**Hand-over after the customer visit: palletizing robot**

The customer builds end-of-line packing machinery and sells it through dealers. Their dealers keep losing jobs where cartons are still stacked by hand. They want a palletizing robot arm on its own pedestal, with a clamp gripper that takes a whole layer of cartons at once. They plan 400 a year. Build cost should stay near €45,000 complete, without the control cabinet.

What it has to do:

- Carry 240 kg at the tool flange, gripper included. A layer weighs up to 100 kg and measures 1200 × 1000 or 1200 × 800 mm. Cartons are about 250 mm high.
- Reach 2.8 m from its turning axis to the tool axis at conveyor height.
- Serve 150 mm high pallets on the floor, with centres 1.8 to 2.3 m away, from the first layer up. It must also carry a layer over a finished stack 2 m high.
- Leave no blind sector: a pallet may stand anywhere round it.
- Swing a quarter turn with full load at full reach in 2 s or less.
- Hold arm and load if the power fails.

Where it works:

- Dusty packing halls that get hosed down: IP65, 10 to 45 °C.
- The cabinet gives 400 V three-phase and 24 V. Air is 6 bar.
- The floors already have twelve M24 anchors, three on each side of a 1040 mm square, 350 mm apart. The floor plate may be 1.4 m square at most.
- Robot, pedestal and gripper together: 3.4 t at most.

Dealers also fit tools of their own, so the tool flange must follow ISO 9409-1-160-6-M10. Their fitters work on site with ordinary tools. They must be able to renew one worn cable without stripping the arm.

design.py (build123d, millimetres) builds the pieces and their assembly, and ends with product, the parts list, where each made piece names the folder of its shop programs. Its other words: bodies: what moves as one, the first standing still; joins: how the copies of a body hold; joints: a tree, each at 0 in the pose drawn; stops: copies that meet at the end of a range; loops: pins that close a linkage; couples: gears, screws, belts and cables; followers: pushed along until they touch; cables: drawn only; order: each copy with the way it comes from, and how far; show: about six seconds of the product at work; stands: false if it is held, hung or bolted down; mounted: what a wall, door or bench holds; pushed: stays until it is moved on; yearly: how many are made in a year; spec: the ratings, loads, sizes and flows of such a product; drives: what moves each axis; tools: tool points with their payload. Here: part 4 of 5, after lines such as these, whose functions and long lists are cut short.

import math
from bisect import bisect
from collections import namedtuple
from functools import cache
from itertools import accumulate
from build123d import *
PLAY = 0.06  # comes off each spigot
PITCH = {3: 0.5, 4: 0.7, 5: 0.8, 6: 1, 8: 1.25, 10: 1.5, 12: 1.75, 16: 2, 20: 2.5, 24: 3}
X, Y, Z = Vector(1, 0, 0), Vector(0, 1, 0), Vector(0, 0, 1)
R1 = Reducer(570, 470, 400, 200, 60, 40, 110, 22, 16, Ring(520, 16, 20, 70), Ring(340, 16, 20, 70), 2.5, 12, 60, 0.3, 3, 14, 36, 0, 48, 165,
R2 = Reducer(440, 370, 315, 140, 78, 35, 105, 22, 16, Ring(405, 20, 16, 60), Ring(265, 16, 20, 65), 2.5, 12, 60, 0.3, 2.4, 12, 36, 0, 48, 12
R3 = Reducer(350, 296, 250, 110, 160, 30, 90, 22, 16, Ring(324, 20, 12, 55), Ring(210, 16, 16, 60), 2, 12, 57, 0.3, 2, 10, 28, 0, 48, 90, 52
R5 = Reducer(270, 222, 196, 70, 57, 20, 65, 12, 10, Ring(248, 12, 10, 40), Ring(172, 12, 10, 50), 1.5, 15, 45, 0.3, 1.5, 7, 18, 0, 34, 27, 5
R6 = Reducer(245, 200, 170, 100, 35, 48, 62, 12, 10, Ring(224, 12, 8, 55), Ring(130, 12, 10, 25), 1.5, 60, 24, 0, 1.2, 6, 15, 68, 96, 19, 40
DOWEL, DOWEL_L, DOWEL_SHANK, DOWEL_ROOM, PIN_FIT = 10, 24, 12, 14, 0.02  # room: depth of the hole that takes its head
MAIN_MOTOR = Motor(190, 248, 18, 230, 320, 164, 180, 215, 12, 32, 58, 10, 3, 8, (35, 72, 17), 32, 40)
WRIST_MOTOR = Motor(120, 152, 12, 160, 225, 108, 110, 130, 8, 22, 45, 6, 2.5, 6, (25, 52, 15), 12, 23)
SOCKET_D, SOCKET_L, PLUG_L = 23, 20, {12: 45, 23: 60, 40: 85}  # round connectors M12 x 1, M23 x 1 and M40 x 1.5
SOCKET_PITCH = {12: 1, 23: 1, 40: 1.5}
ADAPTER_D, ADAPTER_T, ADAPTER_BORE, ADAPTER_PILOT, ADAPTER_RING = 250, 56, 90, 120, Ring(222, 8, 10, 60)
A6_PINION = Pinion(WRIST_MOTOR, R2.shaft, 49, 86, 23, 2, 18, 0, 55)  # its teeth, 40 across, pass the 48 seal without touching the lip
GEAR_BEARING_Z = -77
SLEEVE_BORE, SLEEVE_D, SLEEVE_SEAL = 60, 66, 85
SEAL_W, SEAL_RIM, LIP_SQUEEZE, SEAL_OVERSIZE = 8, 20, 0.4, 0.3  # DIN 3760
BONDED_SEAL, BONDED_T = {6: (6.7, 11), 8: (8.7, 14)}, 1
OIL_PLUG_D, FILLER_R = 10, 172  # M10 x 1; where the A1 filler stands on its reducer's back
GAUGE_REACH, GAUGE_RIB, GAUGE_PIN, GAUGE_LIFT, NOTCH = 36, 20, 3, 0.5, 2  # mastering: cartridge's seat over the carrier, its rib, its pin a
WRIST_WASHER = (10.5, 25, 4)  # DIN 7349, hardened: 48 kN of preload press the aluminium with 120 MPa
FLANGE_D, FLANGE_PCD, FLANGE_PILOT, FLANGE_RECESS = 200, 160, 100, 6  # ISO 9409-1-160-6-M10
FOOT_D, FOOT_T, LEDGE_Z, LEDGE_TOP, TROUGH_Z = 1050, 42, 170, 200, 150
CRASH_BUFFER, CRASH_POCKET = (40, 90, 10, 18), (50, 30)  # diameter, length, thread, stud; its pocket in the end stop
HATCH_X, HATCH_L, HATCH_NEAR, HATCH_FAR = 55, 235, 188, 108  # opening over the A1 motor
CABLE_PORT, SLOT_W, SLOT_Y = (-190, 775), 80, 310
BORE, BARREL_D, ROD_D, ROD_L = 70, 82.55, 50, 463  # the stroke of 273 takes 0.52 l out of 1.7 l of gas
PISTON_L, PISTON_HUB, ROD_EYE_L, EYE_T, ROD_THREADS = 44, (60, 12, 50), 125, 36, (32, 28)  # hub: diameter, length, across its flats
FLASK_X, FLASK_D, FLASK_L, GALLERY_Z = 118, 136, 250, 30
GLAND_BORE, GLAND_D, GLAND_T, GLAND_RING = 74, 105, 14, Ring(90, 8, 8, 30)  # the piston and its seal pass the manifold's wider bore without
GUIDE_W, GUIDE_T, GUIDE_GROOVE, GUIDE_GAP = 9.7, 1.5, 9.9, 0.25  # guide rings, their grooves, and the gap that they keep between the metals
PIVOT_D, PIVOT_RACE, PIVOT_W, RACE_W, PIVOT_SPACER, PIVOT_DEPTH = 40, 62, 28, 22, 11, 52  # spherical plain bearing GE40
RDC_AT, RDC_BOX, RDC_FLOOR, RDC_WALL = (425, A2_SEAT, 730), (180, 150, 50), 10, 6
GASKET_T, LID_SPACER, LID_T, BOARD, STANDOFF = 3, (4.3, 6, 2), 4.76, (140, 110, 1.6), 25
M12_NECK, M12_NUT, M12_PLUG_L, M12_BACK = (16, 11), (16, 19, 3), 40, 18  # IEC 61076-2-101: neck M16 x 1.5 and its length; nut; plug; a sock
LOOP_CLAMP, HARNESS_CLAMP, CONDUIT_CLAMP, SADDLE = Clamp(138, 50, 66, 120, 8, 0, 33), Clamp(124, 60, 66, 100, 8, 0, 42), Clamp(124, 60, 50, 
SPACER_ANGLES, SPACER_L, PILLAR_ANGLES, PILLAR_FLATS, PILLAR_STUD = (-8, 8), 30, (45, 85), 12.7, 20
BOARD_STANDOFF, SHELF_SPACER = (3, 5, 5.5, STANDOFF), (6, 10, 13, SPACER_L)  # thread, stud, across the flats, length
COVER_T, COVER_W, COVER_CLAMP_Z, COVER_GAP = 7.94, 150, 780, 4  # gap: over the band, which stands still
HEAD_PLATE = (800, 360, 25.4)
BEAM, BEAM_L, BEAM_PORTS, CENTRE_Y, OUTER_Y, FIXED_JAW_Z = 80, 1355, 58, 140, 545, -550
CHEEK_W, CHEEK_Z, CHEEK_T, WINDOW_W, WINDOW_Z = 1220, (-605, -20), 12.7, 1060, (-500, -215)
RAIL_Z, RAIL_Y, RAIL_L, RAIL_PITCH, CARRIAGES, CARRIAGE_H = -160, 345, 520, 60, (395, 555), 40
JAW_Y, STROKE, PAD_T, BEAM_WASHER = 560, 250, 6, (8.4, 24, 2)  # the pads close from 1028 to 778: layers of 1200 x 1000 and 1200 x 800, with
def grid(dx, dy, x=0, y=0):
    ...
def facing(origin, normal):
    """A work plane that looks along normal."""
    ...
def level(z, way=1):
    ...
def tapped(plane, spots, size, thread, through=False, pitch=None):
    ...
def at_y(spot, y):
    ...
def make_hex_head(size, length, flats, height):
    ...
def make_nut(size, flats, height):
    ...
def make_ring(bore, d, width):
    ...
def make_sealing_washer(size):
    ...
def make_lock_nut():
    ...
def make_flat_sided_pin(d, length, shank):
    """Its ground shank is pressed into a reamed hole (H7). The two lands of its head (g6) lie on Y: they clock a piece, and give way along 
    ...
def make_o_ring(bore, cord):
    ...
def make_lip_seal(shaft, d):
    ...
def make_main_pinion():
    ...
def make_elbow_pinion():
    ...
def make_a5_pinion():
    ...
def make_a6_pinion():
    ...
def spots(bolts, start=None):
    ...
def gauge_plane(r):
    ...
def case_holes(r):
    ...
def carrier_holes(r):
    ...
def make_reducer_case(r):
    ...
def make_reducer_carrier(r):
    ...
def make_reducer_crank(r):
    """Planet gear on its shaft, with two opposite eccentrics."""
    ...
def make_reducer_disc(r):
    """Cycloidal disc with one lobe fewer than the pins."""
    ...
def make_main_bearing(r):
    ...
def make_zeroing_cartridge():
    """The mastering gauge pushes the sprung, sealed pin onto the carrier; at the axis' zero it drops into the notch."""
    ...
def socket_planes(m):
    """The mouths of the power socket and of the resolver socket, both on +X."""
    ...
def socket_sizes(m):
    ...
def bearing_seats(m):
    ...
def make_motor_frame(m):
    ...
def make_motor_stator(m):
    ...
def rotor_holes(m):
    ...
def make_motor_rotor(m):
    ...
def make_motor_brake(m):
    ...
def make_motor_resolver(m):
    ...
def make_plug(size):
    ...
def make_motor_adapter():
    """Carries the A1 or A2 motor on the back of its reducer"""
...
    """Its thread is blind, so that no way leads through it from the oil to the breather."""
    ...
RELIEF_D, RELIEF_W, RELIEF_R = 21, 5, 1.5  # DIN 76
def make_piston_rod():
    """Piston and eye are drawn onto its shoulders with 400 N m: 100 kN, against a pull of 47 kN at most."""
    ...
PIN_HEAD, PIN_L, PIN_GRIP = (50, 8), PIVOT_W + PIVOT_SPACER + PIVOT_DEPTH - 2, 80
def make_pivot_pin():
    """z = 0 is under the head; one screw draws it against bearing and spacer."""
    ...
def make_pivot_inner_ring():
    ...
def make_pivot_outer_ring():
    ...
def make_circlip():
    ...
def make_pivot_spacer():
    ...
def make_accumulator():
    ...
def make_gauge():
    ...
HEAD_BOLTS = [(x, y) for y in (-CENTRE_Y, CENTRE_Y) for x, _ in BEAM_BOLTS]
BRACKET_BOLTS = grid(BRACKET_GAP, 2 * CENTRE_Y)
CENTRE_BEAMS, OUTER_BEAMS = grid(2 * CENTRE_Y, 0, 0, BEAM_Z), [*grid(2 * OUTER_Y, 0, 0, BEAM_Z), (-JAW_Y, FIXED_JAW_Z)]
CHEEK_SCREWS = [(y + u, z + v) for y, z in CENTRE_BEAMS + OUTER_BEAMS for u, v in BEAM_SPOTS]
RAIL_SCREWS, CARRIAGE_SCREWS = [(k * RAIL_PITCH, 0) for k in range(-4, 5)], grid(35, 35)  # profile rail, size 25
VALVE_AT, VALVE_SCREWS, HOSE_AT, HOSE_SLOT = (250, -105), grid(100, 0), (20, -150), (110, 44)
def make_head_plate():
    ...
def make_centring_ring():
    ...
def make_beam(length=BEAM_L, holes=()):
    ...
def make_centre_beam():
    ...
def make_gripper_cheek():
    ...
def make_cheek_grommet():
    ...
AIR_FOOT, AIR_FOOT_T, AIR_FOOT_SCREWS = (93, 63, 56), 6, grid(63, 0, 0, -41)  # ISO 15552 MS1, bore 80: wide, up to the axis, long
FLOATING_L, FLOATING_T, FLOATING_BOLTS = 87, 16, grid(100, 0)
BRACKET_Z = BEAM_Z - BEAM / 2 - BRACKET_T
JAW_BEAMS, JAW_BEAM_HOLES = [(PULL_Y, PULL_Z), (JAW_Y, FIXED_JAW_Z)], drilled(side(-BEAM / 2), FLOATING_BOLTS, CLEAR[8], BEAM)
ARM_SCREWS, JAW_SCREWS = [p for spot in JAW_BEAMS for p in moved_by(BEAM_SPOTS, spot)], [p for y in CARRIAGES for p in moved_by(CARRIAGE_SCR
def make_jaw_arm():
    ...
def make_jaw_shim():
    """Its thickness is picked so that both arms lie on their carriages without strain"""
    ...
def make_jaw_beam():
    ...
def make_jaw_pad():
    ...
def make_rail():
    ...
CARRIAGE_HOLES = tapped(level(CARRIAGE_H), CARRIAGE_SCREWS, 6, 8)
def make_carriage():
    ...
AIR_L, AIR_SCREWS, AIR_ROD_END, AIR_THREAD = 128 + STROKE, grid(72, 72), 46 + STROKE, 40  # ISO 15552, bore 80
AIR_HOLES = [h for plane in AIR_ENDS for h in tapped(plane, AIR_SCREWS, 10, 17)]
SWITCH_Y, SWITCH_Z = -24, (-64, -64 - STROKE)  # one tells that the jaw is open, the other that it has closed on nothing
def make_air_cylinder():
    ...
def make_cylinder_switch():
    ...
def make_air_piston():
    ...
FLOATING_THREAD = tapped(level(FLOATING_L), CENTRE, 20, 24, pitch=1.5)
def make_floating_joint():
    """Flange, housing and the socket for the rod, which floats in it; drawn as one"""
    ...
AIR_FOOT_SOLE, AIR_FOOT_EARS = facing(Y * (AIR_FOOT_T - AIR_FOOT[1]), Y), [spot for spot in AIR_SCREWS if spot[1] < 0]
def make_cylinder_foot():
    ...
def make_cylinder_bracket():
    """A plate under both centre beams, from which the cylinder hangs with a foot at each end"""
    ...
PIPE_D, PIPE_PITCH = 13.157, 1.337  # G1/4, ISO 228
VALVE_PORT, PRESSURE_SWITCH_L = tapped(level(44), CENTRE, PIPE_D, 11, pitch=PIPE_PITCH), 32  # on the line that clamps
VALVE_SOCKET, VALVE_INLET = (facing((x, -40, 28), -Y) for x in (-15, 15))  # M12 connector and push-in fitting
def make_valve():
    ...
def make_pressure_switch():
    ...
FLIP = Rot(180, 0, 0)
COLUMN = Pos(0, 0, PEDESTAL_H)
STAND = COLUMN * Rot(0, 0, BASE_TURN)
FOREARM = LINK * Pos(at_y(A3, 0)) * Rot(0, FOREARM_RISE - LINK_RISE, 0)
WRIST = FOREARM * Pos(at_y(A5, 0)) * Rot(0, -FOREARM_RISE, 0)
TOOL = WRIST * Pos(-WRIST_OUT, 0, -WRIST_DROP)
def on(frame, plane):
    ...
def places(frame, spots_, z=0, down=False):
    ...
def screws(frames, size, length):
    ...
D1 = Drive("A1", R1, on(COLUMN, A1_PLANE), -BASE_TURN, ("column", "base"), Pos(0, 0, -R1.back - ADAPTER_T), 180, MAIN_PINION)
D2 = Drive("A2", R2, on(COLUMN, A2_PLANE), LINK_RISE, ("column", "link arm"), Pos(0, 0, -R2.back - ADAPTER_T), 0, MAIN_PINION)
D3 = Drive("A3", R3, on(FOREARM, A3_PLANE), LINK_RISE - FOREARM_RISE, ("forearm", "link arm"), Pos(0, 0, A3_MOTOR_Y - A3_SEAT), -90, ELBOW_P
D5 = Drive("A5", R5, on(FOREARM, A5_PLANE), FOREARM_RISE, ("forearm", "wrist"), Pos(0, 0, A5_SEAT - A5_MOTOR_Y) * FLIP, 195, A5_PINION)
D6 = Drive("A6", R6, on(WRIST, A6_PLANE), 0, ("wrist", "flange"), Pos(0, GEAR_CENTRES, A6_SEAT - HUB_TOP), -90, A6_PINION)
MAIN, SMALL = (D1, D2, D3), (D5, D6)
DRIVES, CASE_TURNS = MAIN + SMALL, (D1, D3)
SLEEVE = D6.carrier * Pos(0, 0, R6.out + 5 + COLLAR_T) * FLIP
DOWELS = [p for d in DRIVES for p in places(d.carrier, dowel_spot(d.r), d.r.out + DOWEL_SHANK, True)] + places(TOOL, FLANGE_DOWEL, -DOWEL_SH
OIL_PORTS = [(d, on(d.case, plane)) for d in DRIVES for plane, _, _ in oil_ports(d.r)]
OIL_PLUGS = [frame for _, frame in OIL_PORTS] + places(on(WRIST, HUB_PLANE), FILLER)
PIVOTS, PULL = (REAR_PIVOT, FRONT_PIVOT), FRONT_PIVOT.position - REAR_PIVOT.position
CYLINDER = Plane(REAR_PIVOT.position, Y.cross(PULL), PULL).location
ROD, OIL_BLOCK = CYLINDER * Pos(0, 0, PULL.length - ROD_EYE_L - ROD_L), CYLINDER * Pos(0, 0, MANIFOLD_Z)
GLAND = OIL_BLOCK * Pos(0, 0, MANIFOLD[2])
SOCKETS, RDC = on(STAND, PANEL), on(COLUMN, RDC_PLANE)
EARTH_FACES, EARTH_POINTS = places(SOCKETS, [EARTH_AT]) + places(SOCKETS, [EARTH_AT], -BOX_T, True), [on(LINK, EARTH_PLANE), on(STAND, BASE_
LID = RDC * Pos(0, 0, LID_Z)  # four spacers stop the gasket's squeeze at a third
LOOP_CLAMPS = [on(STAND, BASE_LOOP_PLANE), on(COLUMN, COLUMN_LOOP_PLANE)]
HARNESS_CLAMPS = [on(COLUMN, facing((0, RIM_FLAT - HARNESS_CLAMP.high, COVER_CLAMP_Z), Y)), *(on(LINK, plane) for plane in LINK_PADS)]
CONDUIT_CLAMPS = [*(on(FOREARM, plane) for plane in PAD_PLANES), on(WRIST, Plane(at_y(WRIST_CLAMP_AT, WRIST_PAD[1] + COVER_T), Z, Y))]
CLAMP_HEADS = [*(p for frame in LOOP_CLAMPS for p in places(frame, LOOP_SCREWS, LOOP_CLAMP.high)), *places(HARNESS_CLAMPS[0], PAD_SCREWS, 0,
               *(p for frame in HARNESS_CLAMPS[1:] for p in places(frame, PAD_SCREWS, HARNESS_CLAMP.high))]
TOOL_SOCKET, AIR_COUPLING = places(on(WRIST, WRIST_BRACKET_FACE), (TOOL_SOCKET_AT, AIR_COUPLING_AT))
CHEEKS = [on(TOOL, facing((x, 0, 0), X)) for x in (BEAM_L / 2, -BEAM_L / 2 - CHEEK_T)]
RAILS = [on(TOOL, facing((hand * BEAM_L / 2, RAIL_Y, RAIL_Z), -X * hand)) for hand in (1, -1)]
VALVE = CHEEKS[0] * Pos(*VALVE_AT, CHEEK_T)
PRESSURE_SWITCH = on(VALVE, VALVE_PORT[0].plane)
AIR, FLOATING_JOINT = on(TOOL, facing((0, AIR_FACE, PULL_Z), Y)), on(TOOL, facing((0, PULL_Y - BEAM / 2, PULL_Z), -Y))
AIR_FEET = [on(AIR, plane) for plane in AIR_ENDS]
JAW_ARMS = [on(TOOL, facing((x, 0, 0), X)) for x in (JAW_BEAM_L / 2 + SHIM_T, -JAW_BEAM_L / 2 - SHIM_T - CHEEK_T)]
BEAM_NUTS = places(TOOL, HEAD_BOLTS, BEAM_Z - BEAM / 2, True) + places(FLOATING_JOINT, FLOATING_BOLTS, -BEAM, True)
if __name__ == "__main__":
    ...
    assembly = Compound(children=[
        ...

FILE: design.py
        *[p * make_ring(*CONTACT_WASHER) for p in EARTH_FACES + EARTH_POINTS],  # Contact washer
        *[p * Pos(0, 0, CONTACT_WASHER[2] + k * EARTH_NUT[2]) * make_nut(*EARTH_NUT) for p in EARTH_FACES for k in (0, 1)],  # Earth nut

        D1.case * make_reducer_case(R1),  # A1 reducer case-1
        D1.carrier * make_reducer_carrier(R1),  # A1 reducer carrier-1
        *[p * make_reducer_crank(R1) for p in D1.cranks],  # A1 planet crank
        *[p * make_reducer_disc(R1) for p in D1.discs],  # A1 cycloid disc
        *[p * make_main_bearing(R1) for p in D1.bearings],  # A1 main bearing
        D1.seal * make_lip_seal(R1.carrier, D1.s.race),  # A1 output seal-1
        *screws(D1.case_screws, *R1.case_ring[2:]),  # A1 case screw
        *D1.out_screws(BASE_GRIP),  # A1 output screw
        D2.case * make_reducer_case(R2),  # A2 reducer case-1
        D2.carrier * make_reducer_carrier(R2),  # A2 reducer carrier-1
        *[p * make_reducer_crank(R2) for p in D2.cranks],  # A2 planet crank
        *[p * make_reducer_disc(R2) for p in D2.discs],  # A2 cycloid disc
        *[p * make_main_bearing(R2) for p in D2.bearings],  # A2 main bearing
        D2.seal * make_lip_seal(R2.carrier, D2.s.race),  # A2 output seal-1
        *screws(D2.case_screws, *R2.case_ring[2:]),  # A2 case screw
        *D2.out_screws(LINK_HUBS[0][2]),  # A2 output screw
        D3.case * make_reducer_case(R3),  # A3 reducer case-1
        D3.carrier * make_reducer_carrier(R3),  # A3 reducer carrier-1
        *[p * make_reducer_crank(R3) for p in D3.cranks],  # A3 planet crank
        *[p * make_reducer_disc(R3) for p in D3.discs],  # A3 cycloid disc
        *[p * make_main_bearing(R3) for p in D3.bearings],  # A3 main bearing
        D3.seal * make_lip_seal(R3.carrier, D3.s.race),  # A3 output seal-1
        *screws(D3.case_screws, *R3.case_ring[2:]),  # A3 case screw
        *D3.out_screws(LINK_HUBS[1][2]),  # A3 output screw
        D5.case * make_reducer_case(R5),  # A5 reducer case-1
        D5.carrier * make_reducer_carrier(R5),  # A5 reducer carrier-1
        *[p * make_reducer_crank(R5) for p in D5.cranks],  # A5 planet crank
        *[p * make_reducer_disc(R5) for p in D5.discs],  # A5 cycloid disc
        *[p * make_main_bearing(R5) for p in D5.bearings],  # A5 main bearing
        D5.seal * make_lip_seal(R5.carrier, D5.s.race),  # A5 output seal-1
        *screws(D5.case_screws, *R5.case_ring[2:]),  # A5 case screw
        *[p * make_ring(*WRIST_WASHER) for p in places(D5.carrier, spots(R5.out_ring), R5.out + WRIST_GRIP)],  # A5 output washer
        *D5.out_screws(WRIST_GRIP + WRIST_WASHER[2]),  # A5 output screw
        D6.case * make_reducer_case(R6),  # A6 reducer case-1
        D6.carrier * make_reducer_carrier(R6),  # A6 reducer carrier-1
        *[p * make_reducer_crank(R6) for p in D6.cranks],  # A6 planet crank
        *[p * make_reducer_disc(R6) for p in D6.discs],  # A6 cycloid disc
        *[p * make_main_bearing(R6) for p in D6.bearings],  # A6 main bearing
        D6.seal * make_lip_seal(R6.carrier, D6.s.race),  # A6 output seal-1
        *screws(D6.case_screws, *R6.case_ring[2:]),  # A6 case screw
        *D6.out_screws(FLANGE_T - 11),  # A6 output screw
        *[d.case * Pos(0, 0, -d.r.back) * make_lip_seal(d.r.shaft, d.r.shaft + SEAL_RIM) for d in MAIN],  # Main input seal
        D6.motor * Pos(0, 0, 10) * make_lip_seal(A6_PINION.sleeve, A6_PINION.sleeve + SEAL_RIM),  # Main input seal-4
        D5.carrier * Pos(0, 0, R5.out) * FLIP * make_lip_seal(R5.shaft, R5.shaft + SEAL_RIM),  # Wrist input seal-1
        *[p * make_hex_head(OIL_PLUG_D, 8, 14, 5) for p in OIL_PLUGS],  # Oil plug
        *[on(d.case, gauge_plane(d.r)) * make_zeroing_cartridge() for d in DRIVES],  # Zeroing cartridge
        *[p * make_flat_sided_pin(DOWEL, DOWEL_L, DOWEL_SHANK) for p in DOWELS],  # Dowel
        D6.sun * make_centre_gear(),  # Centre gear-1
        D6.case * Pos(0, 0, GEAR_BEARING_Z) * make_gear_bearing_inner_ring(),  # Gear bearing inner ring-1
        D6.case * Pos(0, 0, GEAR_BEARING_Z) * make_gear_bearing_outer_ring(),  # Gear bearing outer ring-1
        D6.bearings[0] * make_gear_bearing_inner_ring(),  # A6 input bearing inner ring-1
        D6.bearings[0] * make_gear_bearing_outer_ring(),  # A6 input bearing outer ring-1
        D6.case * Pos(0, 0, -10) * make_o_ring(195, CORD),  # Gear room O-ring-1
        SLEEVE * make_cable_sleeve(),  # Cable sleeve-1
        SLEEVE * Pos(0, 0, sum(SLEEVE_GROOVE[1:]) / 2) * make_o_ring(64, 2),  # Sleeve O-ring-1
        on(WRIST, HUB_PLANE) * FLIP * make_lip_seal(SLEEVE_D, SLEEVE_SEAL),  # Sleeve seal-1

        *[d.motor * make_motor_frame(MAIN_MOTOR) for d in MAIN],  # Main motor frame
        *[d.motor * make_motor_stator(MAIN_MOTOR) for d in MAIN],  # Main motor stator
        *[d.motor * make_motor_brake(MAIN_MOTOR) for d in MAIN],  # Main motor brake
        *[d.motor * make_motor_resolver(MAIN_MOTOR) for d in MAIN],  # Main motor resolver
        *[d.motor * Pos(0, 0, z) * make_ring(*MAIN_MOTOR.bearing) for d in MAIN for z in bearing_seats(MAIN_MOTOR)],  # Main motor bearing
        *[d.rotor * make_motor_rotor(MAIN_MOTOR) for d in MAIN],  # Main motor rotor
        *screws([p for d in MAIN for p in d.motor_screws], MAIN_MOTOR.screw, 40),  # Main motor screw
        *[d.motor * make_motor_frame(WRIST_MOTOR) for d in SMALL],  # Wrist motor frame
        *[d.motor * make_motor_stator(WRIST_MOTOR) for d in SMALL],  # Wrist motor stator
        *[d.motor * make_motor_brake(WRIST_MOTOR) for d in SMALL],  # Wrist motor brake
        *[d.motor * make_motor_resolver(WRIST_MOTOR) for d in SMALL],  # Wrist motor resolver
        *[d.motor * Pos(0, 0, z) * make_ring(*WRIST_MOTOR.bearing) for d in SMALL for z in bearing_seats(WRIST_MOTOR)],  # Wrist motor bearing
        *[d.rotor * make_motor_rotor(WRIST_MOTOR) for d in SMALL],  # Wrist motor rotor
        *screws([p for d in SMALL for p in d.motor_screws], WRIST_MOTOR.screw, 30),  # Wrist motor screw
        *[d.motor * FLIP * make_motor_adapter() for d in (D1, D2)],  # Motor adapter
        *screws([p for d in (D1, D2) for p in places(d.motor, spots(ADAPTER_RING), 11, True)], *ADAPTER_RING[2:]),  # Adapter screw
        *[d.rotor * make_main_pinion() for d in (D1, D2)],  # Main pinion
        D3.rotor * make_elbow_pinion(),  # Elbow pinion-1
        D5.rotor * make_a5_pinion(),  # A5 pinion-1
        D6.rotor * make_a6_pinion(),  # A6 pinion-1
        *[d.pinion_end * make_sealing_washer(MAIN_MOTOR.end_screw) for d in MAIN],  # Main sealing washer
        *[d.pinion_end * make_sealing_washer(WRIST_MOTOR.end_screw) for d in SMALL],  # Wrist sealing washer
        *[d.pinion_screw() for d in (D1, D2)],  # Main pinion screw
        D3.pinion_screw(),  # Elbow pinion screw-1
        D5.pinion_screw(),  # A5 pinion screw-1
        D6.pinion_screw(),  # A6 pinion screw-1
        *[d.plugs[0] * make_plug(MAIN_MOTOR.socket) for d in MAIN],  # Main power plug
        *[d.plugs[0] * make_plug(WRIST_MOTOR.socket) for d in SMALL],  # Power plug
        *[d.plugs[1] * make_plug(SOCKET_D) for d in DRIVES],  # Resolver plug

        CYLINDER * make_cylinder_eye(),  # Cylinder eye-1
        on(CYLINDER, BREATHER) * make_hex_head(8, 5, 11, 8),  # Breather-1
        CYLINDER * make_cylinder_barrel(),  # Cylinder barrel-1
        OIL_BLOCK * make_manifold(),  # Manifold-1
        *[p * make_accumulator() for p in places(OIL_BLOCK, grid(2 * FLASK_X, 0), 0, True)],  # Accumulator
        on(OIL_BLOCK, GALLERY_ENDS[0]) * make_gauge(),  # Pressure gauge-1
        on(OIL_BLOCK, GALLERY_ENDS[1]) * make_hex_head(16, 11, 22, 12),  # Fill valve-1
        GLAND * make_gland(),  # Gland-1
        *screws(places(GLAND, spots(GLAND_RING), GLAND_T), *GLAND_RING[2:]),  # Gland screw
        GLAND * Pos(0, 0, GLAND_SEAL_Z) * make_o_ring(GLAND_BORE - 2 * GROOVE_DEPTH, CORD),  # Gland O-ring-1
        ROD * Pos(0, 0, -PISTON_L / 2) * make_sliding_seal(BORE, 1),  # Piston seal-1
        GLAND * Pos(0, 0, ROD_SEAL_Z) * make_sliding_seal(ROD_D - PLAY, -1),  # Rod seal-1
        GLAND * Pos(0, 0, WIPER_Z) * make_wiper(),  # Rod wiper-1
        *[GLAND * Pos(0, 0, z) * make_guide_ring(ROD_D, -1) for z in ROD_GUIDE_Z],  # Rod guide ring
        *[ROD * Pos(0, 0, z) * make_guide_ring(BORE - PLAY, 1) for z in PISTON_GUIDE_Z],  # Piston guide ring
        ROD * make_piston(),  # Piston-1
        ROD * make_piston_rod(),  # Piston rod-1
        on(CYLINDER, Plane((0, 0, PULL.length), -Z, -Y)) * make_rod_eye(),  # Rod eye-1
        *[p * make_pivot_inner_ring() for p in PIVOTS],  # Pivot inner ring
        *[p * make_pivot_outer_ring() for p in PIVOTS],  # Pivot outer ring
        *[p * Pos(0, 0, RACE_W / 2) * make_circlip() for p in PIVOTS],  # Circlip
        *[p * Pos(0, 0, -PIVOT_W / 2 - PIVOT_SPACER) * make_pivot_spacer() for p in PIVOTS],  # Pivot spacer
        *[p * Pos(0, 0, PIVOT_W / 2) * make_pivot_pin() for p in PIVOTS],  # Pivot pin
        *screws([p * Pos(0, 0, PIVOT_W / 2 + PIN_GRIP - PIN_L) for p in PIVOTS], 12, 100),  # Pivot screw

        on(COLUMN, facing(at_y(CABLE_PORT, 126), Y)) * make_column_grommet(),  # Column grommet-1
        LOOP_CLAMPS[0] * make_loop_clamp(1),  # Base loop clamp-1
        LOOP_CLAMPS[1] * make_loop_clamp(-1),  # Column loop clamp-1
        *[p * make_standoff(*SHELF_SPACER) for p in places(STAND, SPACER_SPOTS, SHELF_Z - SPACER_L)],  # Shelf spacer
        *[p * make_stud(6, PILLAR_STUD) for p in places(STAND, PILLAR_SPOTS, LEDGE_TOP + PILLAR_STUD / 2)],  # Pillar stud
        *[p * make_shelf_pillar() for p in places(STAND, PILLAR_SPOTS, LEDGE_TOP)],  # Shelf pillar
        STAND * make_loop_shelf(),  # Loop shelf-1
        *[p * make_button_screw(6, 12) for p in places(STAND, SPACER_SPOTS + PILLAR_SPOTS, SHELF_TOP)],  # Shelf screw
        on(COLUMN, COVER_FACE) * make_slot_cover(),  # Slot cover-1
        *screws(places(on(COLUMN, COVER_PLANE), COVER_SCREWS, COVER_T), 8, 20),  # Cover screw
        *[p * make_harness_clamp() for p in HARNESS_CLAMPS],  # Harness clamp
        *screws(CLAMP_HEADS, 8, 80),  # Clamp screw
        on(WRIST, WRIST_BRACKET_FACE) * make_wrist_bracket(),  # Wrist bracket-1
        *screws(places(on(WRIST, WRIST_PAD_PLANE), PAD_SCREWS, COVER_T), 8, 25),  # Wrist bracket screw
        TOOL_SOCKET * make_m12_socket(M12_BACK),  # Tool socket-1
        TOOL_SOCKET * Pos(0, 0, M12_NECK[1]) * make_lead_plug(),  # Tool plug-1
        AIR_COUPLING * Pos(0, 0, COVER_T) * make_bulkhead(),  # Air coupling-1
        AIR_COUPLING * FLIP * make_nut(BULKHEAD_D, 30, 10),  # Bulkhead nut-3
        *[p * make_conduit_clamp() for p in CONDUIT_CLAMPS],  # Conduit clamp
        on(FOREARM, SADDLE_PLANE) * make_cable_saddle(),  # Cable saddle-1
        *screws(places(on(FOREARM, SADDLE_PLANE), SADDLE_SCREWS, SADDLE.high), 6, 40),  # Saddle screw

        *screws([p * Pos(0, 0, CONTACT_WASHER[2]) for p in EARTH_POINTS], 8, 16),  # Earth screw
        *screws([p for frame in CONDUIT_CLAMPS for p in places(frame, PAD_SCREWS, CONDUIT_CLAMP.high - CONDUIT_CLAMP.sunk)], 8, 55),  # Harness screw
        RDC * make_resolver_box(),  # Resolver box-1
        *[p * make_sealing_washer(8) for p in places(RDC, RDC_SCREWS, RDC_FLOOR)],  # Box sealing washer
        *screws(places(RDC, RDC_SCREWS, RDC_FLOOR + BONDED_T), 8, 25),  # Box screw
        *[p * make_standoff(*BOARD_STANDOFF) for p in places(RDC, BOARD_SCREWS, RDC_FLOOR)],  # Standoff
        RDC * Pos(0, 0, RDC_FLOOR + STANDOFF) * make_resolver_board(),  # Resolver board-1
        *screws(places(RDC, BOARD_SCREWS, BOARD_TOP), 3, 8),  # Board screw
        RDC * Pos(0, 0, RDC_BOX[2]) * make_resolver_gasket(),  # Resolver gasket-1
        *[p * make_ring(*LID_SPACER) for p in places(RDC, LID_SCREWS, RDC_BOX[2])],  # Lid spacer
        LID * make_resolver_lid(),  # Resolver lid-1
        *screws(places(LID, LID_SCREWS, LID_T), 4, 16),  # Lid screw
        *[p * make_m12_socket(LID_Z - BOARD_TOP) for p in places(LID, LID_SOCKETS[:5])],  # Resolver socket
        LID * Pos(*LID_SOCKETS[5]) * make_m12_socket(LID_Z - BOARD_TOP),  # Data socket-1
        *[p * make_nut(*M12_NUT) for p in places(LID, LID_SOCKETS, LID_T) + places(TOOL_SOCKET, CENTRE, COVER_T)],  # Socket nut
        *[p * make_lead_plug() for p in places(LID, LID_SOCKETS[:5], M12_NECK[1])],  # Lead plug
        LID * Pos(*LID_SOCKETS[5], M12_NECK[1]) * make_lead_plug(),  # Data plug-1

        TOOL * Pos(0, 0, -FLANGE_RECESS) * make_centring_ring(),  # Centring ring-1
        TOOL * make_head_plate(),  # Head plate-1
        *screws(places(TOOL, FLANGE_SPOTS, -HEAD_PLATE[2], True), 10, 45),  # Tool screw
        *[TOOL * Pos(0, *spot) * make_centre_beam() for spot in CENTRE_BEAMS],  # Centre beam
        *[TOOL * Pos(0, *spot) * make_beam() for spot in OUTER_BEAMS],  # Beam
        *screws(places(TOOL, HEAD_BOLTS), 8, 120),  # Head bolt
        *[p * make_ring(*BEAM_WASHER) for p in BEAM_NUTS],  # Beam washer
        *[p * Pos(0, 0, BEAM_WASHER[2]) * make_lock_nut() for p in BEAM_NUTS],  # Lock nut
        *[p * make_gripper_cheek() for p in CHEEKS],  # Gripper cheek
        *screws(places(CHEEKS[0], CHEEK_SCREWS, CHEEK_T) + places(CHEEKS[1], CHEEK_SCREWS, 0, True), 8, 30),  # Cheek screw
        *[p * make_rail() for p in RAILS],  # Guide rail
        *screws([p for rail in RAILS for p in places(rail, RAIL_SCREWS, 13)], 6, 25),  # Rail screw
        *[p * Pos(y - RAIL_Y, 0) * make_carriage() for p in RAILS for y in CARRIAGES],  # Carriage
        CHEEKS[0] * Pos(*HOSE_AT) * make_cheek_grommet(),  # Cheek grommet-1
        *[p * make_jaw_arm() for p in JAW_ARMS],  # Jaw arm
        *[TOOL * Pos(0, *spot) * make_jaw_beam() for spot in JAW_BEAMS],  # Jaw beam
        *screws(places(JAW_ARMS[0], ARM_SCREWS, CHEEK_T) + places(JAW_ARMS[1], ARM_SCREWS, 0, True), 8, 30),  # Arm screw
        *[p * make_jaw_shim() for p in places(JAW_ARMS[0], JAW_BEAMS, 0, True) + places(JAW_ARMS[1], JAW_BEAMS, CHEEK_T)],  # Jaw shim
        *screws(places(JAW_ARMS[0], JAW_SCREWS, 0, True) + places(JAW_ARMS[1], JAW_SCREWS, CHEEK_T), 6, 20),  # Jaw screw
        on(TOOL, facing((0, BEAM / 2 - JAW_Y, FIXED_JAW_Z), Y)) * make_jaw_pad(),  # Jaw pad-1
        on(TOOL, facing((0, JAW_Y - BEAM / 2, FIXED_JAW_Z), -Y)) * make_jaw_pad(),  # Jaw pad-2
        TOOL * Pos(0, 0, BRACKET_Z) * make_cylinder_bracket(),  # Cylinder bracket-1
        *screws(places(TOOL, BRACKET_BOLTS, BRACKET_Z, True), 8, 120),  # Bracket bolt
        AIR * make_air_cylinder(),  # Air cylinder-1
        AIR * make_air_piston(),  # Air piston-1
        *[p * make_cylinder_foot() for p in AIR_FEET],  # Cylinder foot
        *screws([p for foot in AIR_FEET for p in places(foot, AIR_FOOT_EARS, AIR_FOOT_T)], 10, 20),  # Cylinder screw
        *screws([p for foot in AIR_FEET for p in places(on(foot, AIR_FOOT_SOLE), AIR_FOOT_SCREWS)], 10, 25),  # Cylinder foot screw
        FLOATING_JOINT * make_floating_joint(),  # Floating joint-1
        FLOATING_JOINT * Pos(0, 0, FLOATING_L) * make_nut(20, 30, 10),  # Jaw nut-1
        *screws(places(FLOATING_JOINT, FLOATING_BOLTS, FLOATING_T), 8, 110),  # Joint bolt
        VALVE * make_valve(),  # Gripper valve-1
        *screws(places(VALVE, VALVE_SCREWS, 10), 6, 20),  # Valve screw
        PRESSURE_SWITCH * make_pressure_switch(),  # Pressure switch-1
        on(VALVE, VALVE_SOCKET) * make_plug(12),  # Valve plug-1
        *[AIR * Pos(0, SWITCH_Y, z) * make_cylinder_switch() for z in SWITCH_Z],  # Cylinder switch
    ])


# ---------------------------------------------------------------- pieces
ORANGE, BLACK, GREY = "#f4511a paint", "#17191b paint", "#7d8489 paint"
IRON, CAST_ALU, ALU, SHEET_ALU, PROFILE_ALU = "ductile iron", "aluminium A356", "aluminium 6061-T6", "aluminium 5052-H32", "aluminium 6063-T6"
S235, S355, GEAR_STEEL, ALLOY_STEEL, STAINLESS = "mild steel S235", "structural steel S355", "case-hardening steel 16MnCr5", "alloy steel 42CrMo4", "stainless steel 304"
# The A356 is aged to T6, and the 42CrMo4 is bought quenched and tempered.
MADE = {
    "Pedestal sole": (S235, BLACK), "Pedestal side": (S235, BLACK), "Pedestal top": (S355, BLACK),
    "Base": (IRON, ORANGE), "Column": (IRON, ORANGE), "Link arm": (IRON, ORANGE), "Forearm": (CAST_ALU, ORANGE), "Wrist housing": (CAST_ALU, ORANGE),
    "Tool flange": (ALLOY_STEEL, "blackened steel"), "Cable sleeve": (STAINLESS, "stainless steel"), "Motor adapter": (ALU, "black anodised aluminium"),
    "Main pinion": (GEAR_STEEL, "steel"), "Elbow pinion": (GEAR_STEEL, "steel"), "A5 pinion": (GEAR_STEEL, "steel"), "A6 pinion": (GEAR_STEEL, "steel"), "Centre gear": (GEAR_STEEL, "steel"),
    "Band": ("steel DC01", BLACK), "Stop channel": (S355, ORANGE), "End stop": (S355, ORANGE), "Trailing stop": (S355, ORANGE), "Stop dog": (S355, BLACK),
    "Connector tray": (S235, GREY), "Connector hood": (S235, GREY), "Connector wall": (S235, GREY), "Connector panel": (S235, GREY), "Connector gasket": ("foam", "black rubber"),
    "Loop shelf": (STAINLESS, "stainless steel"), "Shelf pillar": (STAINLESS, "stainless steel"), "Slot cover": (S235, BLACK), "Wrist bracket": (S235, BLACK),
    "Cylinder eye": (S355, BLACK), "Cylinder barrel": (S355, BLACK), "Manifold": (S355, BLACK), "Gland": (IRON, "blackened steel"), "Piston": (IRON, "steel"),
    "Piston rod": (ALLOY_STEEL, "chrome"), "Rod eye": (S355, BLACK), "Pivot pin": (ALLOY_STEEL, "steel"), "Pivot spacer": ("steel C45", "blackened steel"),
    "Resolver box": (ALU, GREY), "Resolver lid": (SHEET_ALU, GREY), "Resolver gasket": ("foam", "black rubber"), "Resolver board": ("FR4", "green"),
    "Centring ring": (ALU, "aluminium"), "Head plate": (ALU, "#26303a paint"), "Centre beam": (PROFILE_ALU, "aluminium"), "Beam": (PROFILE_ALU, "aluminium"),
    "Gripper cheek": (SHEET_ALU, "aluminium"), "Cylinder bracket": (ALU, "aluminium"),
    "Jaw arm": (ALU, "aluminium"), "Jaw beam": (PROFILE_ALU, "aluminium"), "Jaw shim": (STAINLESS, "stainless steel"), "Jaw pad": ("rubber NR", "black rubber")}
# Screws of reducers, pivots, gland, stops and carriages are class 12.9, the others 8.8. All screws in tapped holes but the earth screws, and both threads of the piston rod, are set with threadlocker.
# The faces between reducers, motor adapters and motors are closed with flange sealant.
STANDARD = {
    "Foot pin": "ISO2338 20x50", "Foot washer": "ISO7089 M24", "Foot bolt": "ISO4017 M24x70", "Band screw": "ISO7380 M6x12", "Channel screw": "ISO4762 M16x60", "End stop screw": "ISO4762 M16x80",
    "Dog screw": "ISO4762 M16x70", "Tray screw": "ISO4762 M8x20", "Hood screw": "ISO4762 M4x16", "Connector screw": "ISO4762 M4x10",
    "Bulkhead nut": "ISO4035 M20x1.5", "Earth stud": "ROD M8x50", "Earth nut": "ISO4032 M8", "Earth screw": "ISO4762 M8x16", "Gear room O-ring": "ORING 195x3",
    "Main motor screw": "ISO4762 M12x40", "Wrist motor screw": "ISO4762 M8x30", "Adapter screw": "ISO4762 M10x60", "Main pinion screw": "ISO4762 M8x60", "Elbow pinion screw": "ISO4762 M8x60",
    "A5 pinion screw": "ISO4762 M6x100", "A6 pinion screw": "ISO4762 M6x55", "Gland screw": "ISO4762 M8x30", "Gland O-ring": "ORING 69x3", "Sleeve O-ring": "ORING 64x2", "Pivot screw": "ISO4762 M12x100",
    "Cover screw": "ISO4762 M8x20", "Saddle screw": "ISO4762 M6x40", "Harness screw": "ISO4762 M8x55", "Box screw": "ISO4762 M8x25", "Board screw": "ISO4762 M3x8", "Lid screw": "ISO4762 M4x16",
    "Pillar stud": "ROD M6x20", "Shelf screw": "ISO7380 M6x12", "Clamp screw": "ISO4762 M8x80", "Wrist bracket screw": "ISO4762 M8x25",
    "Tool screw": "ISO4762 M10x45", "Head bolt": "ISO4762 M8x120", "Lock nut": "ISO7040 M8", "Cheek screw": "ISO4762 M8x30", "Rail screw": "ISO4762 M6x25",
    "Bracket bolt": "ISO4762 M8x120", "Joint bolt": "ISO4762 M8x110", "Arm screw": "ISO4762 M8x30", "Jaw screw": "ISO4762 M6x20",
    "Cylinder screw": "ISO4762 M10x20", "Cylinder foot screw": "ISO4762 M10x25", "Jaw nut": "ISO4035 M20x1.5", "Valve screw": "ISO4762 M6x20",
    **{f"{d.name} {name} screw": f"ISO4762 M{bolts.size}x{bolts.length}" for d in DRIVES for name, bolts in (("case", d.r.case_ring), ("output", d.r.out_ring))}}


def female(table):
    return [{"male": False, "d": h.size, "pitch": h.pitch, "from": h.plane.from_local_coords((*spot, 0)), "to": h.plane.from_local_coords((*spot, -h.thread))}
            for h in table if h.kind == "tap" for spot in h.spots]


def male(d, pitch, length, plane=Plane.XY):
    return [{"male": True, "d": d, "pitch": pitch, "from": plane.origin, "to": plane.offset(-length).origin}]


def unit(name, material, finish, grams, threads=()):
    return {"bought": name, "material": material, "finish": finish, "grams": round(grams, 1), **({"threads": threads} if threads else {})}


def reducer_pieces(d):
    name, grams = f"two-stage cycloidal reducer with main bearings, {d.r.flange} mm, {d.ratio:g}:1, {d.r.rated} N m", 1000 * d.r.kg
    return {f"{d.name} reducer case": unit(name, "steel", ORANGE, 0.43 * grams, female(case_holes(d.r))),
            f"{d.name} reducer carrier": unit(name, "steel", "steel", 0.35 * grams, female(carrier_holes(d.r))),
            f"{d.name} planet crank": unit(name, "hardened steel", "steel", 0.014 * grams), f"{d.name} cycloid disc": unit(name, "hardened steel", "steel", 0.068 * grams),
            f"{d.name} main bearing": unit(name, "hardened steel", "steel", 0.02 * grams), f"{d.name} output seal": unit(name, "rubber FKM", "black rubber", 0.001 * grams)}


def motor_pieces(size, m, name):
    grams = 1000 * m.kg
    return {f"{size} motor frame": unit(name, "aluminium", BLACK, 0.24 * grams, [t for d, plane in zip(socket_sizes(m), socket_planes(m)) for t in male(d, SOCKET_PITCH[d], 12, plane)]),
            f"{size} motor stator": unit(name, "steel", "copper", 0.37 * grams), f"{size} motor rotor": unit(name, "steel", "steel", 0.25 * grams, female(rotor_holes(m))),
            f"{size} motor brake": unit(name, "steel", "zinc steel", 0.11 * grams), f"{size} motor resolver": unit(name, "steel", "copper", 0.005 * grams),
            f"{size} motor bearing": unit(name, "steel", "steel", 0.01 * grams)}


GEAR_BEARING_NAME, PIVOT_NAME = "deep-groove ball bearing 6816 C3, 80 x 100 x 10", "maintenance-free spherical plain bearing GE40, 40 x 62 x 28"
GUIDE_NAME, AIR_NAME = "profile rail guide, size 25, 520 long, with two ball carriages", "pneumatic cylinder ISO 15552, 80 x 250, 6 bar, with two 24 V proximity switches"
PLUG_THREAD = {d: female(tapped(level(-10, -1), CENTRE, d, 10, pitch=pitch)) for d, pitch in SOCKET_PITCH.items()}
pieces = {
    **{name: {"folder": name.lower().replace(" ", "_"), "material": material, "finish": finish} for name, (material, finish) in MADE.items()},
    **{name: {"bought": standard} for name, standard in STANDARD.items()},
    **{name: piece for d in DRIVES for name, piece in reducer_pieces(d).items()},
    **motor_pieces("Main", MAIN_MOTOR, "AC servomotor 400 V, 36 N m at standstill, 6.6 kW lasting at 3000 rpm, briefly 100 N m (60 at its top speed of 4500 rpm), with 24 V brake of 60 N m, resolver and temperature sensor"),
    **motor_pieces("Wrist", WRIST_MOTOR, "AC servomotor 400 V, 14 N m at standstill, 3 kW lasting at 3000 rpm, briefly 38 N m (24 at its top speed of 4500 rpm), with 24 V brake of 15 N m, resolver and temperature sensor"),
    "Main power plug": unit("keyed M40 power plug, 6 poles, 630 V 75 A", "zinc", "nickel", 420, PLUG_THREAD[MAIN_MOTOR.socket]),
    "Power plug": unit("keyed M23 power plug, 6 poles, 630 V 30 A", "zinc", "nickel", 130, PLUG_THREAD[WRIST_MOTOR.socket]),
    "Resolver plug": unit("keyed M23 signal plug, 12 poles", "zinc", "nickel", 110, PLUG_THREAD[SOCKET_D]),
    "Main input seal": unit("radial shaft seal 48 x 68 x 8", "rubber FKM", "black rubber", 20),
    "Wrist input seal": unit("radial shaft seal 34 x 54 x 8", "rubber FKM", "black rubber", 15),
    "Sleeve seal": unit("radial shaft seal 66 x 85 x 8", "rubber FKM", "black rubber", 25),
    "Oil plug": unit("screw plug M10x1 with sealing ring", "steel", "zinc steel", 12, male(10, 1, 8)),
    "Zeroing cartridge": unit("mastering gauge cartridge M10x1, oil-tight, with sprung pin 3", "steel", "zinc steel", 28, male(10, 1, 9)),
    "Gear bearing inner ring": unit(GEAR_BEARING_NAME, "steel", "steel", 65), "Gear bearing outer ring": unit(GEAR_BEARING_NAME, "steel", "steel", 85),
    "Tail plug": unit("blanking plug 74", "rubber EPDM", "black rubber", 28), "Arm plug": unit("blanking plug 40", "rubber EPDM", "black rubber", 11),
    **{name: unit(f"single-use crash buffer 40 x 90, M10, crushes by 55 at {force} kN", "steel", "blackened steel", 320, male(10, 1.5, CRASH_BUFFER[3])) for name, force in (("Buffer", 65), ("End buffer", 125))},
    "Flat-sided pin": unit("flat-sided locating pin 20 m6 x 50", "hardened steel", "steel", 100), "Dowel": unit("flat-sided locating pin 10 p6 x 24", "hardened steel", "steel", 12),
    "A5 output washer": unit("hardened washer DIN 7349, M10", "hardened steel", "blackened steel", 13),
    "Contact washer": unit("toothed contact washer M8", "spring steel", "zinc steel", 2),
    "Motor connector": unit("heavy-duty bulkhead connector 24 B with flange gasket, IP65 when mated, 690 V, contacts of 100 A (40 A for wrist motors and brakes), crimped and clipped in from the back", "aluminium", "aluminium", 520),
    "Data connector": unit("M23 bulkhead socket with O-ring, 17 poles, 24 V", "zinc", "nickel", 70, male(BULKHEAD_D, 1.5, 18)),
    **{f"Air {name}": unit("bulkhead push-in fitting M20x1.5 with O-ring, hose 10", "brass", "nickel", 70, male(BULKHEAD_D, 1.5, 18)) for name in ("inlet", "coupling")},
    **{f"{name} cable gland": unit(f"cable gland M63x1.5, IP68, with insert for {count} cables", "brass", "nickel", 380, male(CABLE_GLAND_NUT[0], 1.5, CABLE_GLAND_L[0])) for name, count in (("Main", 3), ("Wrist", 8))},
    "Cable gland nut": unit("lock nut M63x1.5", "brass", "nickel", 45, female(tapped(level(CABLE_GLAND_NUT[2]), CENTRE, CABLE_GLAND_NUT[0], CABLE_GLAND_NUT[2], pitch=1.5))),
    "Accumulator": unit("diaphragm accumulator 0.95 l, 350 bar, nitrogen 103 bar, sealed stud M20x1.5", "steel", BLACK, 6200, male(20, 1.5, 14)),
    "Pressure gauge": unit("pressure gauge 50, 400 bar, with a 24 V contact that opens under 70 bar, sealed stud M16x1.5", "stainless steel", "stainless steel", 160, male(16, 1.5, 11)),
    "Fill valve": unit("fill valve with rupture disc, 350 bar, sealed stud M16x1.5", "steel", "zinc steel", 55, male(16, 1.5, 11)),
    "Piston seal": unit("piston seal ISO 7425-1, 70 x 59 x 4.2, 400 bar", "rubber NBR", "black rubber", 6),
    "Rod seal": unit("rod seal ISO 7425-2, 50 x 61 x 4.2, 400 bar", "rubber NBR", "black rubber", 5),
    **{f"{name} sealing washer": unit(f"bonded sealing washer M{size}", "steel", "zinc steel", grams) for name, size, grams in (("Main", 8, 0.6), ("Wrist", 6, 0.4), ("Box", 8, 0.6))},
    "Rod wiper": unit("rod wiper 50 x 58 x 4", "rubber NBR", "black rubber", 4),
    **{f"{name} guide ring": {**unit(f"cut guide ring {GUIDE_W} x {GUIDE_T} for {d}, bronze-filled PTFE", "PTFE", "#6b4a2b plastic", grams), "flexible": True} for name, d, grams in (("Rod", ROD_D, 7), ("Piston", BORE, 10))},
    "Breather": unit("sintered breather filter M8x1", "brass", "brass", 7, male(8, 1, 5)),
    "Pivot inner ring": unit(PIVOT_NAME, "hardened steel", "steel", 150), "Pivot outer ring": unit(PIVOT_NAME, "hardened steel", "steel", 170),
    "Circlip": {**unit("internal circlip DIN 472, 62 x 2", "spring steel", "blackened steel", 12), "flexible": True},
    **{f"{name} loop clamp": unit("twin split clamp for corrugated conduits NW 48 and NW 36, with rubber cable stars", "PA6", "black plastic", 330) for name in ("Base", "Column")},
    "Harness clamp": unit("two-tier split clamp for two corrugated conduits NW 29 and cables 20 and 6", "PA6", "black plastic", 320),
    "Conduit clamp": unit("twin split clamp for corrugated conduit NW 29", "PA6", "black plastic", 200), "Cable saddle": unit("twin split clamp for cables 20 and 6", "PA6", "black plastic", 26),
    "Column grommet": unit("open grommet 90 / 60 for a wall of 22", "rubber EPDM", "black rubber", 130), "Cheek grommet": unit("oval grommet 110 x 44", "rubber EPDM", "black rubber", 25),
    **{f"{name} spacer": unit("spacer 4.3 x 6 x 2", "brass", "nickel", 0.2) for name in ("Lid", "Panel")}, "Beam washer": unit("large washer ISO 7093, M8", "steel", "zinc steel", 6),
    **{name: unit(f"hexagon spacer M{size} x {length}, male and female", "brass", "nickel", grams, male(size, PITCH[size], stud) + female(tapped(level(length), CENTRE, size, stud + 3)))
       for name, (size, stud, _, length), grams in (("Standoff", BOARD_STANDOFF, 5), ("Shelf spacer", SHELF_SPACER, 35))},
    **{f"{name} socket": unit(f"shielded M12 {kind}, IP67, with O-ring", "brass", "nickel", 16, male(M12_NECK[0], 1.5, M12_NECK[1], level(M12_NECK[1])) + female(M12_MOUTH))
       for name, kind in (("Resolver", "board socket, 8 poles, A-coded"), ("Data", "board socket, 4 poles, B-coded"), ("Tool", "panel socket, 8 poles, A-coded"))},
    **{f"{name} plug": unit(f"shielded M12 plug, {poles}", "brass", "black plastic", 18, male(12, 1, 7)) for name, poles in (("Lead", "8 poles, A-coded"), ("Data", "4 poles, B-coded"), ("Tool", "8 poles, A-coded"))},
    "Valve plug": unit("shielded M12 plug with socket contacts, 8 poles, A-coded", "brass", "black plastic", 20, PLUG_THREAD[12]),
    "Socket nut": unit("panel nut M16x1.5", "brass", "nickel", 3, female(tapped(level(M12_NUT[2]), CENTRE, M12_NUT[0], M12_NUT[2], pitch=1.5))),
    "Guide rail": unit(GUIDE_NAME, "hardened steel", "steel", 1150), "Carriage": unit(GUIDE_NAME, "hardened steel", "steel", 510, female(CARRIAGE_HOLES)),
    "Air cylinder": unit(AIR_NAME, "aluminium", "aluminium", 3300, female(AIR_HOLES)), "Air piston": unit(AIR_NAME, "steel", "chrome", 1750, male(20, 1.5, AIR_THREAD, level(AIR_ROD_END + AIR_THREAD))),
    "Cylinder switch": unit(AIR_NAME, "PA6", "black plastic", 3),
    "Cylinder foot": unit("foot mounting ISO 15552 MS1, bore 80", "steel", "zinc steel", 400),
    "Floating joint": unit("flanged floating joint M20x1.5 for cylinder rods, 18 kN, takes up 2 mm and 5 degrees", "steel", "blackened steel", 1400, female(FLOATING_THREAD)),
    "Pressure switch": unit("pressure switch G1/4, 24 V, opens under 4.5 bar", "brass", "nickel", 70, male(PIPE_D, PIPE_PITCH, 8)),
    "Gripper valve": unit("5/2 double-solenoid valve G1/4, 24 V 2 W, with M12 connector, push-in fittings, detent, check valve and exhaust throttles", "aluminium", BLACK, 500, female(VALVE_PORT))}  # without power the jaw stays as it is
pieces.update({f"A6 input bearing {name} ring": {**pieces[f"Gear bearing {name} ring"], "bought": pieces["A6 reducer case"]["bought"]} for name in ("inner", "outer")})
pieces["Piston rod"]["threads"] = male(24, 2, ROD_THREADS[0] - RELIEF_W, level(-ROD_THREADS[0], -1)) + male(24, 2, ROD_THREADS[1] - RELIEF_W, level(ROD_L + ROD_THREADS[1]))
pieces["Piston"]["threads"] = female(PISTON_HOLES)
pieces["Rod eye"]["threads"] = female(ROD_EYE_HOLES)


# ---------------------------------------------------------------- order of assembly; each step also says to which body its copies belong
bodies = {"base": []}


def copies(name, count=1, batch=0):
    return [f"{name}-{batch * count + k + 1}" for k in range(count)]


def axis_of(frame, way=Z):
    return (frame * Pos(way)).position - frame.position


def put(owner, names, way=None, travel=0):
    """One step. owner: the body of these copies, or one body for each."""
    names = [names] if isinstance(names, str) else names
    for name, body_name in zip(names, [owner] * len(names) if isinstance(owner, str) else owner):
        if not name.startswith("@"):
            bodies.setdefault(body_name, []).append(name)
    return {"put": names, **({"from": way, "travel": travel} if way is not None else {})}


def group(name, steps, way, travel):
    return [{"group": name, "steps": steps}, put("", "@" + name, way, travel)]


def fit_reducer(d):
    n, k, out = d.name, DRIVES.index(d), axis_of(d.case)
    owners = [d.case_body] * 4 + [d.carrier_body] + [f"{n} crank {i}" for i in (1, 2, 3)] + [f"{n} disc {i}" for i in (1, 2)]
    parts = [f"{n} reducer case-1", *copies(f"{n} main bearing", 2), f"{n} output seal-1", f"{n} reducer carrier-1", *copies(f"{n} planet crank", 3), *copies(f"{n} cycloid disc", 2)]
    if d is D6:
        gear_set = [put("centre gear", "Centre gear-1"), put(["wrist", "centre gear"], ["Gear bearing outer ring-1", "Gear bearing inner ring-1"], -out, 20)]
        steps = [put(owners + ["flange", "centre gear"], parts + ["A6 input bearing outer ring-1", "A6 input bearing inner ring-1"]),
                 *group("centre gear", gear_set, -out, 60), put("wrist", "Gear room O-ring-1", -out, 90)]
    else:
        steps = [put(owners, parts), put("wrist", "Wrist input seal-1", out, 30) if d is D5 else put(d.case_body, f"Main input seal-{k + 1}", -out, 30)]
    steps += [put(d.case_body, f"Oil plug-{i}", axis_of(frame), 20) for i, (drive, frame) in enumerate(OIL_PORTS, 1) if drive is d]
    steps += [put(d.case_body, f"Zeroing cartridge-{k + 1}", axis_of(on(d.case, gauge_plane(d.r))), GAUGE_REACH + 10)]
    return [*group(f"{n} reducer", steps, out, 240), put(d.case_body, copies(f"{n} case screw", d.r.case_ring.count), out, 120)]


def fit_motor(d, pinion, number=1):
    size, k, back, rotor = "Main" if d in MAIN else "Wrist", (MAIN if d in MAIN else SMALL).index(d), -axis_of(d.motor), f"{d.name} rotor"
    parts = [*(f"{size} motor {part}-{k + 1}" for part in ("frame", "stator", "brake", "resolver")), *copies(f"{size} motor bearing", 2, k), f"{size} motor rotor-{k + 1}"]
    steps = group(f"{d.name} motor", [put([d.motor_body] * 6 + [rotor], parts), put(rotor, f"{pinion}-{number}", -back, 70),
                                      put(rotor, f"{size} sealing washer-{k + 1}", -back, 20), put(rotor, f"{pinion} screw-{number}", -back, 140)], back, 420)
    plugs = [f"{'Main power' if d in MAIN else 'Power'} plug-{k + 1}", f"Resolver plug-{DRIVES.index(d) + 1}"]
    steps += [put(d.motor_body, copies(f"{size} motor screw", 4, k), back, 60), put(d.motor_body, plugs, axis_of(d.plugs[0]), 14)]
    if d is D1:  # through the opening in the column's top
        steps[1] = {"put": steps[1]["put"], "path": [[0, 0, 114], [HATCH_X, -30, 0], [0, 0, 400]]}
        steps[3] = {"put": steps[3]["put"], "path": [[-14, 0, 0], [0, -125, 0], [200, 0, 0], [0, 0, 400]]}
    return steps


def with_adapter(d, k):
    """The reducer, with its motor adapter screwed on beforehand."""
    steps, back = fit_reducer(d), -axis_of(d.case)
    steps[0]["steps"] += [put("column", f"Motor adapter-{k + 1}", back, 20), put("column", copies("Adapter screw", ADAPTER_RING.count, k), back, 70)]
    return steps


def fit_end_stop(k):
    out = axis_of(on(STAND, CHANNEL_ENDS[k]))
    return [*group(f"end stop {k + 1}", [put("base", f"End stop-{k + 1}"), put("base", f"End buffer-{k + 1}", -out, 60)], out, 80), put("base", copies("End stop screw", 2, k), out, 90)]


def out_screws(d):
    return put(d.carrier_body, copies(f"{d.name} output screw", d.r.out_ring.count), axis_of(d.case), 80)


ALONG, REAR = axis_of(CYLINDER), axis_of(SOCKETS)
counterbalance = [
    put("cylinder", "Cylinder barrel-1"), put("cylinder", "Cylinder eye-1", -ALONG, 20), put("cylinder", "Manifold-1", ALONG, 20),
    *group("piston", [put("rod", "Piston rod-1"), put("rod", "Piston-1", -ALONG, 50), put("rod", "Piston seal-1", -ALONG, 50),
                      *(put("rod", name, -ALONG, 60) for name in copies("Piston guide ring", 2))], ALONG, 460),
    *group("gland", [put("cylinder", "Gland-1"), put("cylinder", "Gland O-ring-1", -ALONG, 30), *(put("cylinder", name, ALONG, 50) for name in (*copies("Rod guide ring", 2), "Rod seal-1", "Rod wiper-1"))], ALONG, 230),
    put("cylinder", copies("Gland screw", GLAND_RING.count), ALONG, 40), put("rod", "Rod eye-1", ALONG, 40), put("cylinder", "Breather-1", -ALONG, 20),
    put("cylinder", copies("Accumulator", 2), -ALONG, 20), put("cylinder", "Pressure gauge-1", axis_of(CYLINDER, X), 20), put("cylinder", "Fill valve-1", -axis_of(CYLINDER, X), 20),
    put(["cylinder", "column"], ["Pivot outer ring-1", "Pivot inner ring-1"], Y, 40), put(["rod", "link arm"], ["Pivot outer ring-2", "Pivot inner ring-2"], -Y, 40),
    put("cylinder", "Circlip-1", Y, 20), put("rod", "Circlip-2", -Y, 20)]
link_arm = [
    put("link arm", "Link arm-1"), put("link arm", ["Dowel-2", "Dowel-3"], -Y, 30), put("link arm", "Arm plug-1", -Y, 20), put("link arm", "Pivot spacer-2", -Y, 20), *group("counterbalance", counterbalance, -Y, 200),
    put("link arm", "Pivot pin-2", -Y, 100), put("link arm", "Pivot screw-2", -Y, 120)]
connector_box = [
    put("base", "Connector tray-1"), put("base", "Connector wall-1", Z, 220), put("base", "Connector hood-1", REAR, 200),
    put("base", ["Main cable gland-1", "Wrist cable gland-1"], -REAR, 80), put("base", copies("Cable gland nut", 2), REAR, 200)]
connector_panel = [
    put("base", "Connector panel-1"), put("base", [*copies("Motor connector", 2), "Data connector-1", "Air inlet-1"], REAR, 40), put("base", copies("Connector screw", 8), REAR, 40),
    put("base", copies("Bulkhead nut", 2), -REAR, 40),
    *group("earth stud", [put("base", "Earth stud-1"), *(put("base", name, REAR, 40) for name in copies("Earth nut", 2)), put("base", "Contact washer-3", -REAR, 40)], REAR, 40),
    *(put("base", name, -REAR, 40) for name in ("Contact washer-4", *copies("Earth nut", 2, 1)))]
base = [
    put("base", "Base-1"), put("base", "Dowel-1", Z, 30), *group("connector box", connector_box, Z, 240), put("base", [*copies("Contact washer", 2), "Contact washer-6"], Z, 240), put("base", [*copies("Tray screw", 2), "Earth screw-2"], Z, 240),
    put("base", "Stop channel-1", Z, 20), put("base", copies("Channel screw", 4), Z, 90),
    {**put("trailing stop", "Trailing stop-1", Z, 60), "turn": {"at": STAND.position, "axis": Z, "angle": -22}},
    put("base", "Connector gasket-1", REAR, 20), put("base", copies("Panel spacer", len(PANEL_SCREWS)), REAR, 20), *group("connector panel", connector_panel, REAR, 60),
    put("base", copies("Hood screw", len(PANEL_SCREWS)), REAR, 30), put("base", "Base loop clamp-1", Z, 300), put("base", [*copies("Clamp screw", 2), *copies("Shelf spacer", 2), *copies("Pillar stud", 2)], Z, 300),
    put("base", copies("Shelf pillar", 2), Z, 300), put("base", "Loop shelf-1", Z, 40), put("base", copies("Shelf screw", 4), Z, 30)]
column_on_base = [
    put("column", "Column-1"), put("column", "Tail plug-1", -Y, 80), *with_adapter(D1, 0),
    *group("base", base, -Z, 150), out_screws(D1)]
BOARD_SOCKETS = [*copies("Resolver socket", 5), "Data socket-1"]
resolver_box = [
    put("column", "Resolver box-1", Y, 20), put("column", copies("Box sealing washer", 2), Y, 60), put("column", copies("Box screw", 2), Y, 80),
    put("column", copies("Standoff", len(BOARD_SCREWS)), Y, 60),
    *group("resolver board", [put("column", "Resolver board-1"), put("column", BOARD_SOCKETS, Y, 20)], Y, 60),
    put("column", copies("Board screw", len(BOARD_SCREWS)), Y, 60), put("column", "Resolver gasket-1", Y, 20), put("column", copies("Lid spacer", 4), Y, 20),
    put("column", "Resolver lid-1", Y, 20), put("column", copies("Lid screw", 4), Y, 30), put("column", copies("Socket nut", 6), Y, 20)]
wrist = [
    put("wrist", "Wrist housing-1"), put("wrist", "Dowel-4", Y, 30), put("wrist", ["Main input seal-4", "Sleeve seal-1"], Z, 30),
    *fit_reducer(D6), *group("cable sleeve", [put("flange", "Cable sleeve-1"), put("flange", "Sleeve O-ring-1", Z, 210)], -Z, 210),
    *group("tool flange", [put("flange", "Tool flange-1"), put("flange", "Dowel-5", Z, 30)], -Z, 30),
    out_screws(D6), put("wrist", f"Oil plug-{len(OIL_PLUGS)}", Z, 20), *fit_motor(D6, "A6 pinion")]
slot_cover = [put("column", "Slot cover-1"), put("column", "Harness clamp-1", -Y, 20), put("column", copies("Clamp screw", 2, 2), -Y, 90)]

wrist_bracket = [
    put("wrist", "Wrist bracket-1"), put("wrist", "Tool socket-1", Y, 20), put("wrist", ["Socket nut-7", "Air coupling-1"], -Y, 30), put("wrist", "Bulkhead nut-3", Y, 20), put("wrist", "Tool plug-1", -Y, 20)]


def lock_nuts(owner, count, batch, way):
    return [put(owner, copies(name, count, batch), way, 30) for name in ("Beam washer", "Lock nut")]


def fit_cheek(k, way):
    carriages, rail_screws = copies("Carriage", 2, k), copies("Rail screw", len(RAIL_SCREWS), k)
    return group(f"cheek {k + 1}", [
        put("flange", f"Gripper cheek-{k + 1}"), put(["flange", "jaw", "jaw"], [f"Guide rail-{k + 1}", *carriages], -way, 20), put("flange", rail_screws[:5], -way, 40),
        {**put("flange", rail_screws[5:], -way, 40), "aside": {name: [0, -STROKE, 0] for name in carriages}}], way, 60)


jaw = [
    put("jaw", "Jaw arm-1"), put("jaw", copies("Jaw shim", 2), -X, 20), put("jaw", copies("Jaw beam", 2), -X, 20), put("jaw", copies("Arm screw", 8), X, 40),
    put("jaw", copies("Jaw shim", 2, 1), -X, 20), put("jaw", "Jaw arm-2", -X, 20), put("jaw", copies("Arm screw", 8, 1), -X, 40), put("jaw", "Jaw pad-2", -Y, 20)]
jaw_drive = [
    put(["flange"] * 3 + ["jaw"], ["Air cylinder-1", *copies("Cylinder switch", 2), "Air piston-1"]),
    *(put("flange", names, way, travel) for k, way in enumerate((Y, -Y)) for names, travel in ((f"Cylinder foot-{k + 1}", 360), (copies("Cylinder screw", 2, k), 70))),
    put("flange", "Cylinder bracket-1", Z, 20), put("flange", copies("Cylinder foot screw", 4), -Z, 120), put("jaw", "Jaw nut-1", Y, 50), put("jaw", "Floating joint-1", Y, 40)]
gripper = [
    put("flange", "Head plate-1"), put("flange", "Centring ring-1", Z, 20), put("flange", "Dowel-6", Z, 30), put("flange", copies("Centre beam", 2), -Z, 20), put("flange", copies("Head bolt", 8), Z, 130), *lock_nuts("flange", 8, 0, -Z),
    *fit_cheek(0, X), *fit_cheek(1, -X),
    put("flange", copies("Beam", 2), Z, 100), put("flange", "Beam-3", -Z, 100), put("flange", copies("Cheek screw", 20), X, 40), put("flange", copies("Cheek screw", 20, 1), -X, 40), put("flange", "Jaw pad-1", Y, 20),
    *group("jaw", jaw, -Z, 500), *({**put("jaw", copies("Jaw screw", 8, k)), "path": [way * 30, -Z * 150, Y * 400]} for k, way in enumerate((-X, X))),
    put("flange", ["Gripper valve-1", "Cheek grommet-1"], X, 20), put("flange", [*copies("Valve screw", 2), "Pressure switch-1"], X, 50), put("flange", "Valve plug-1", -Z, 20)]
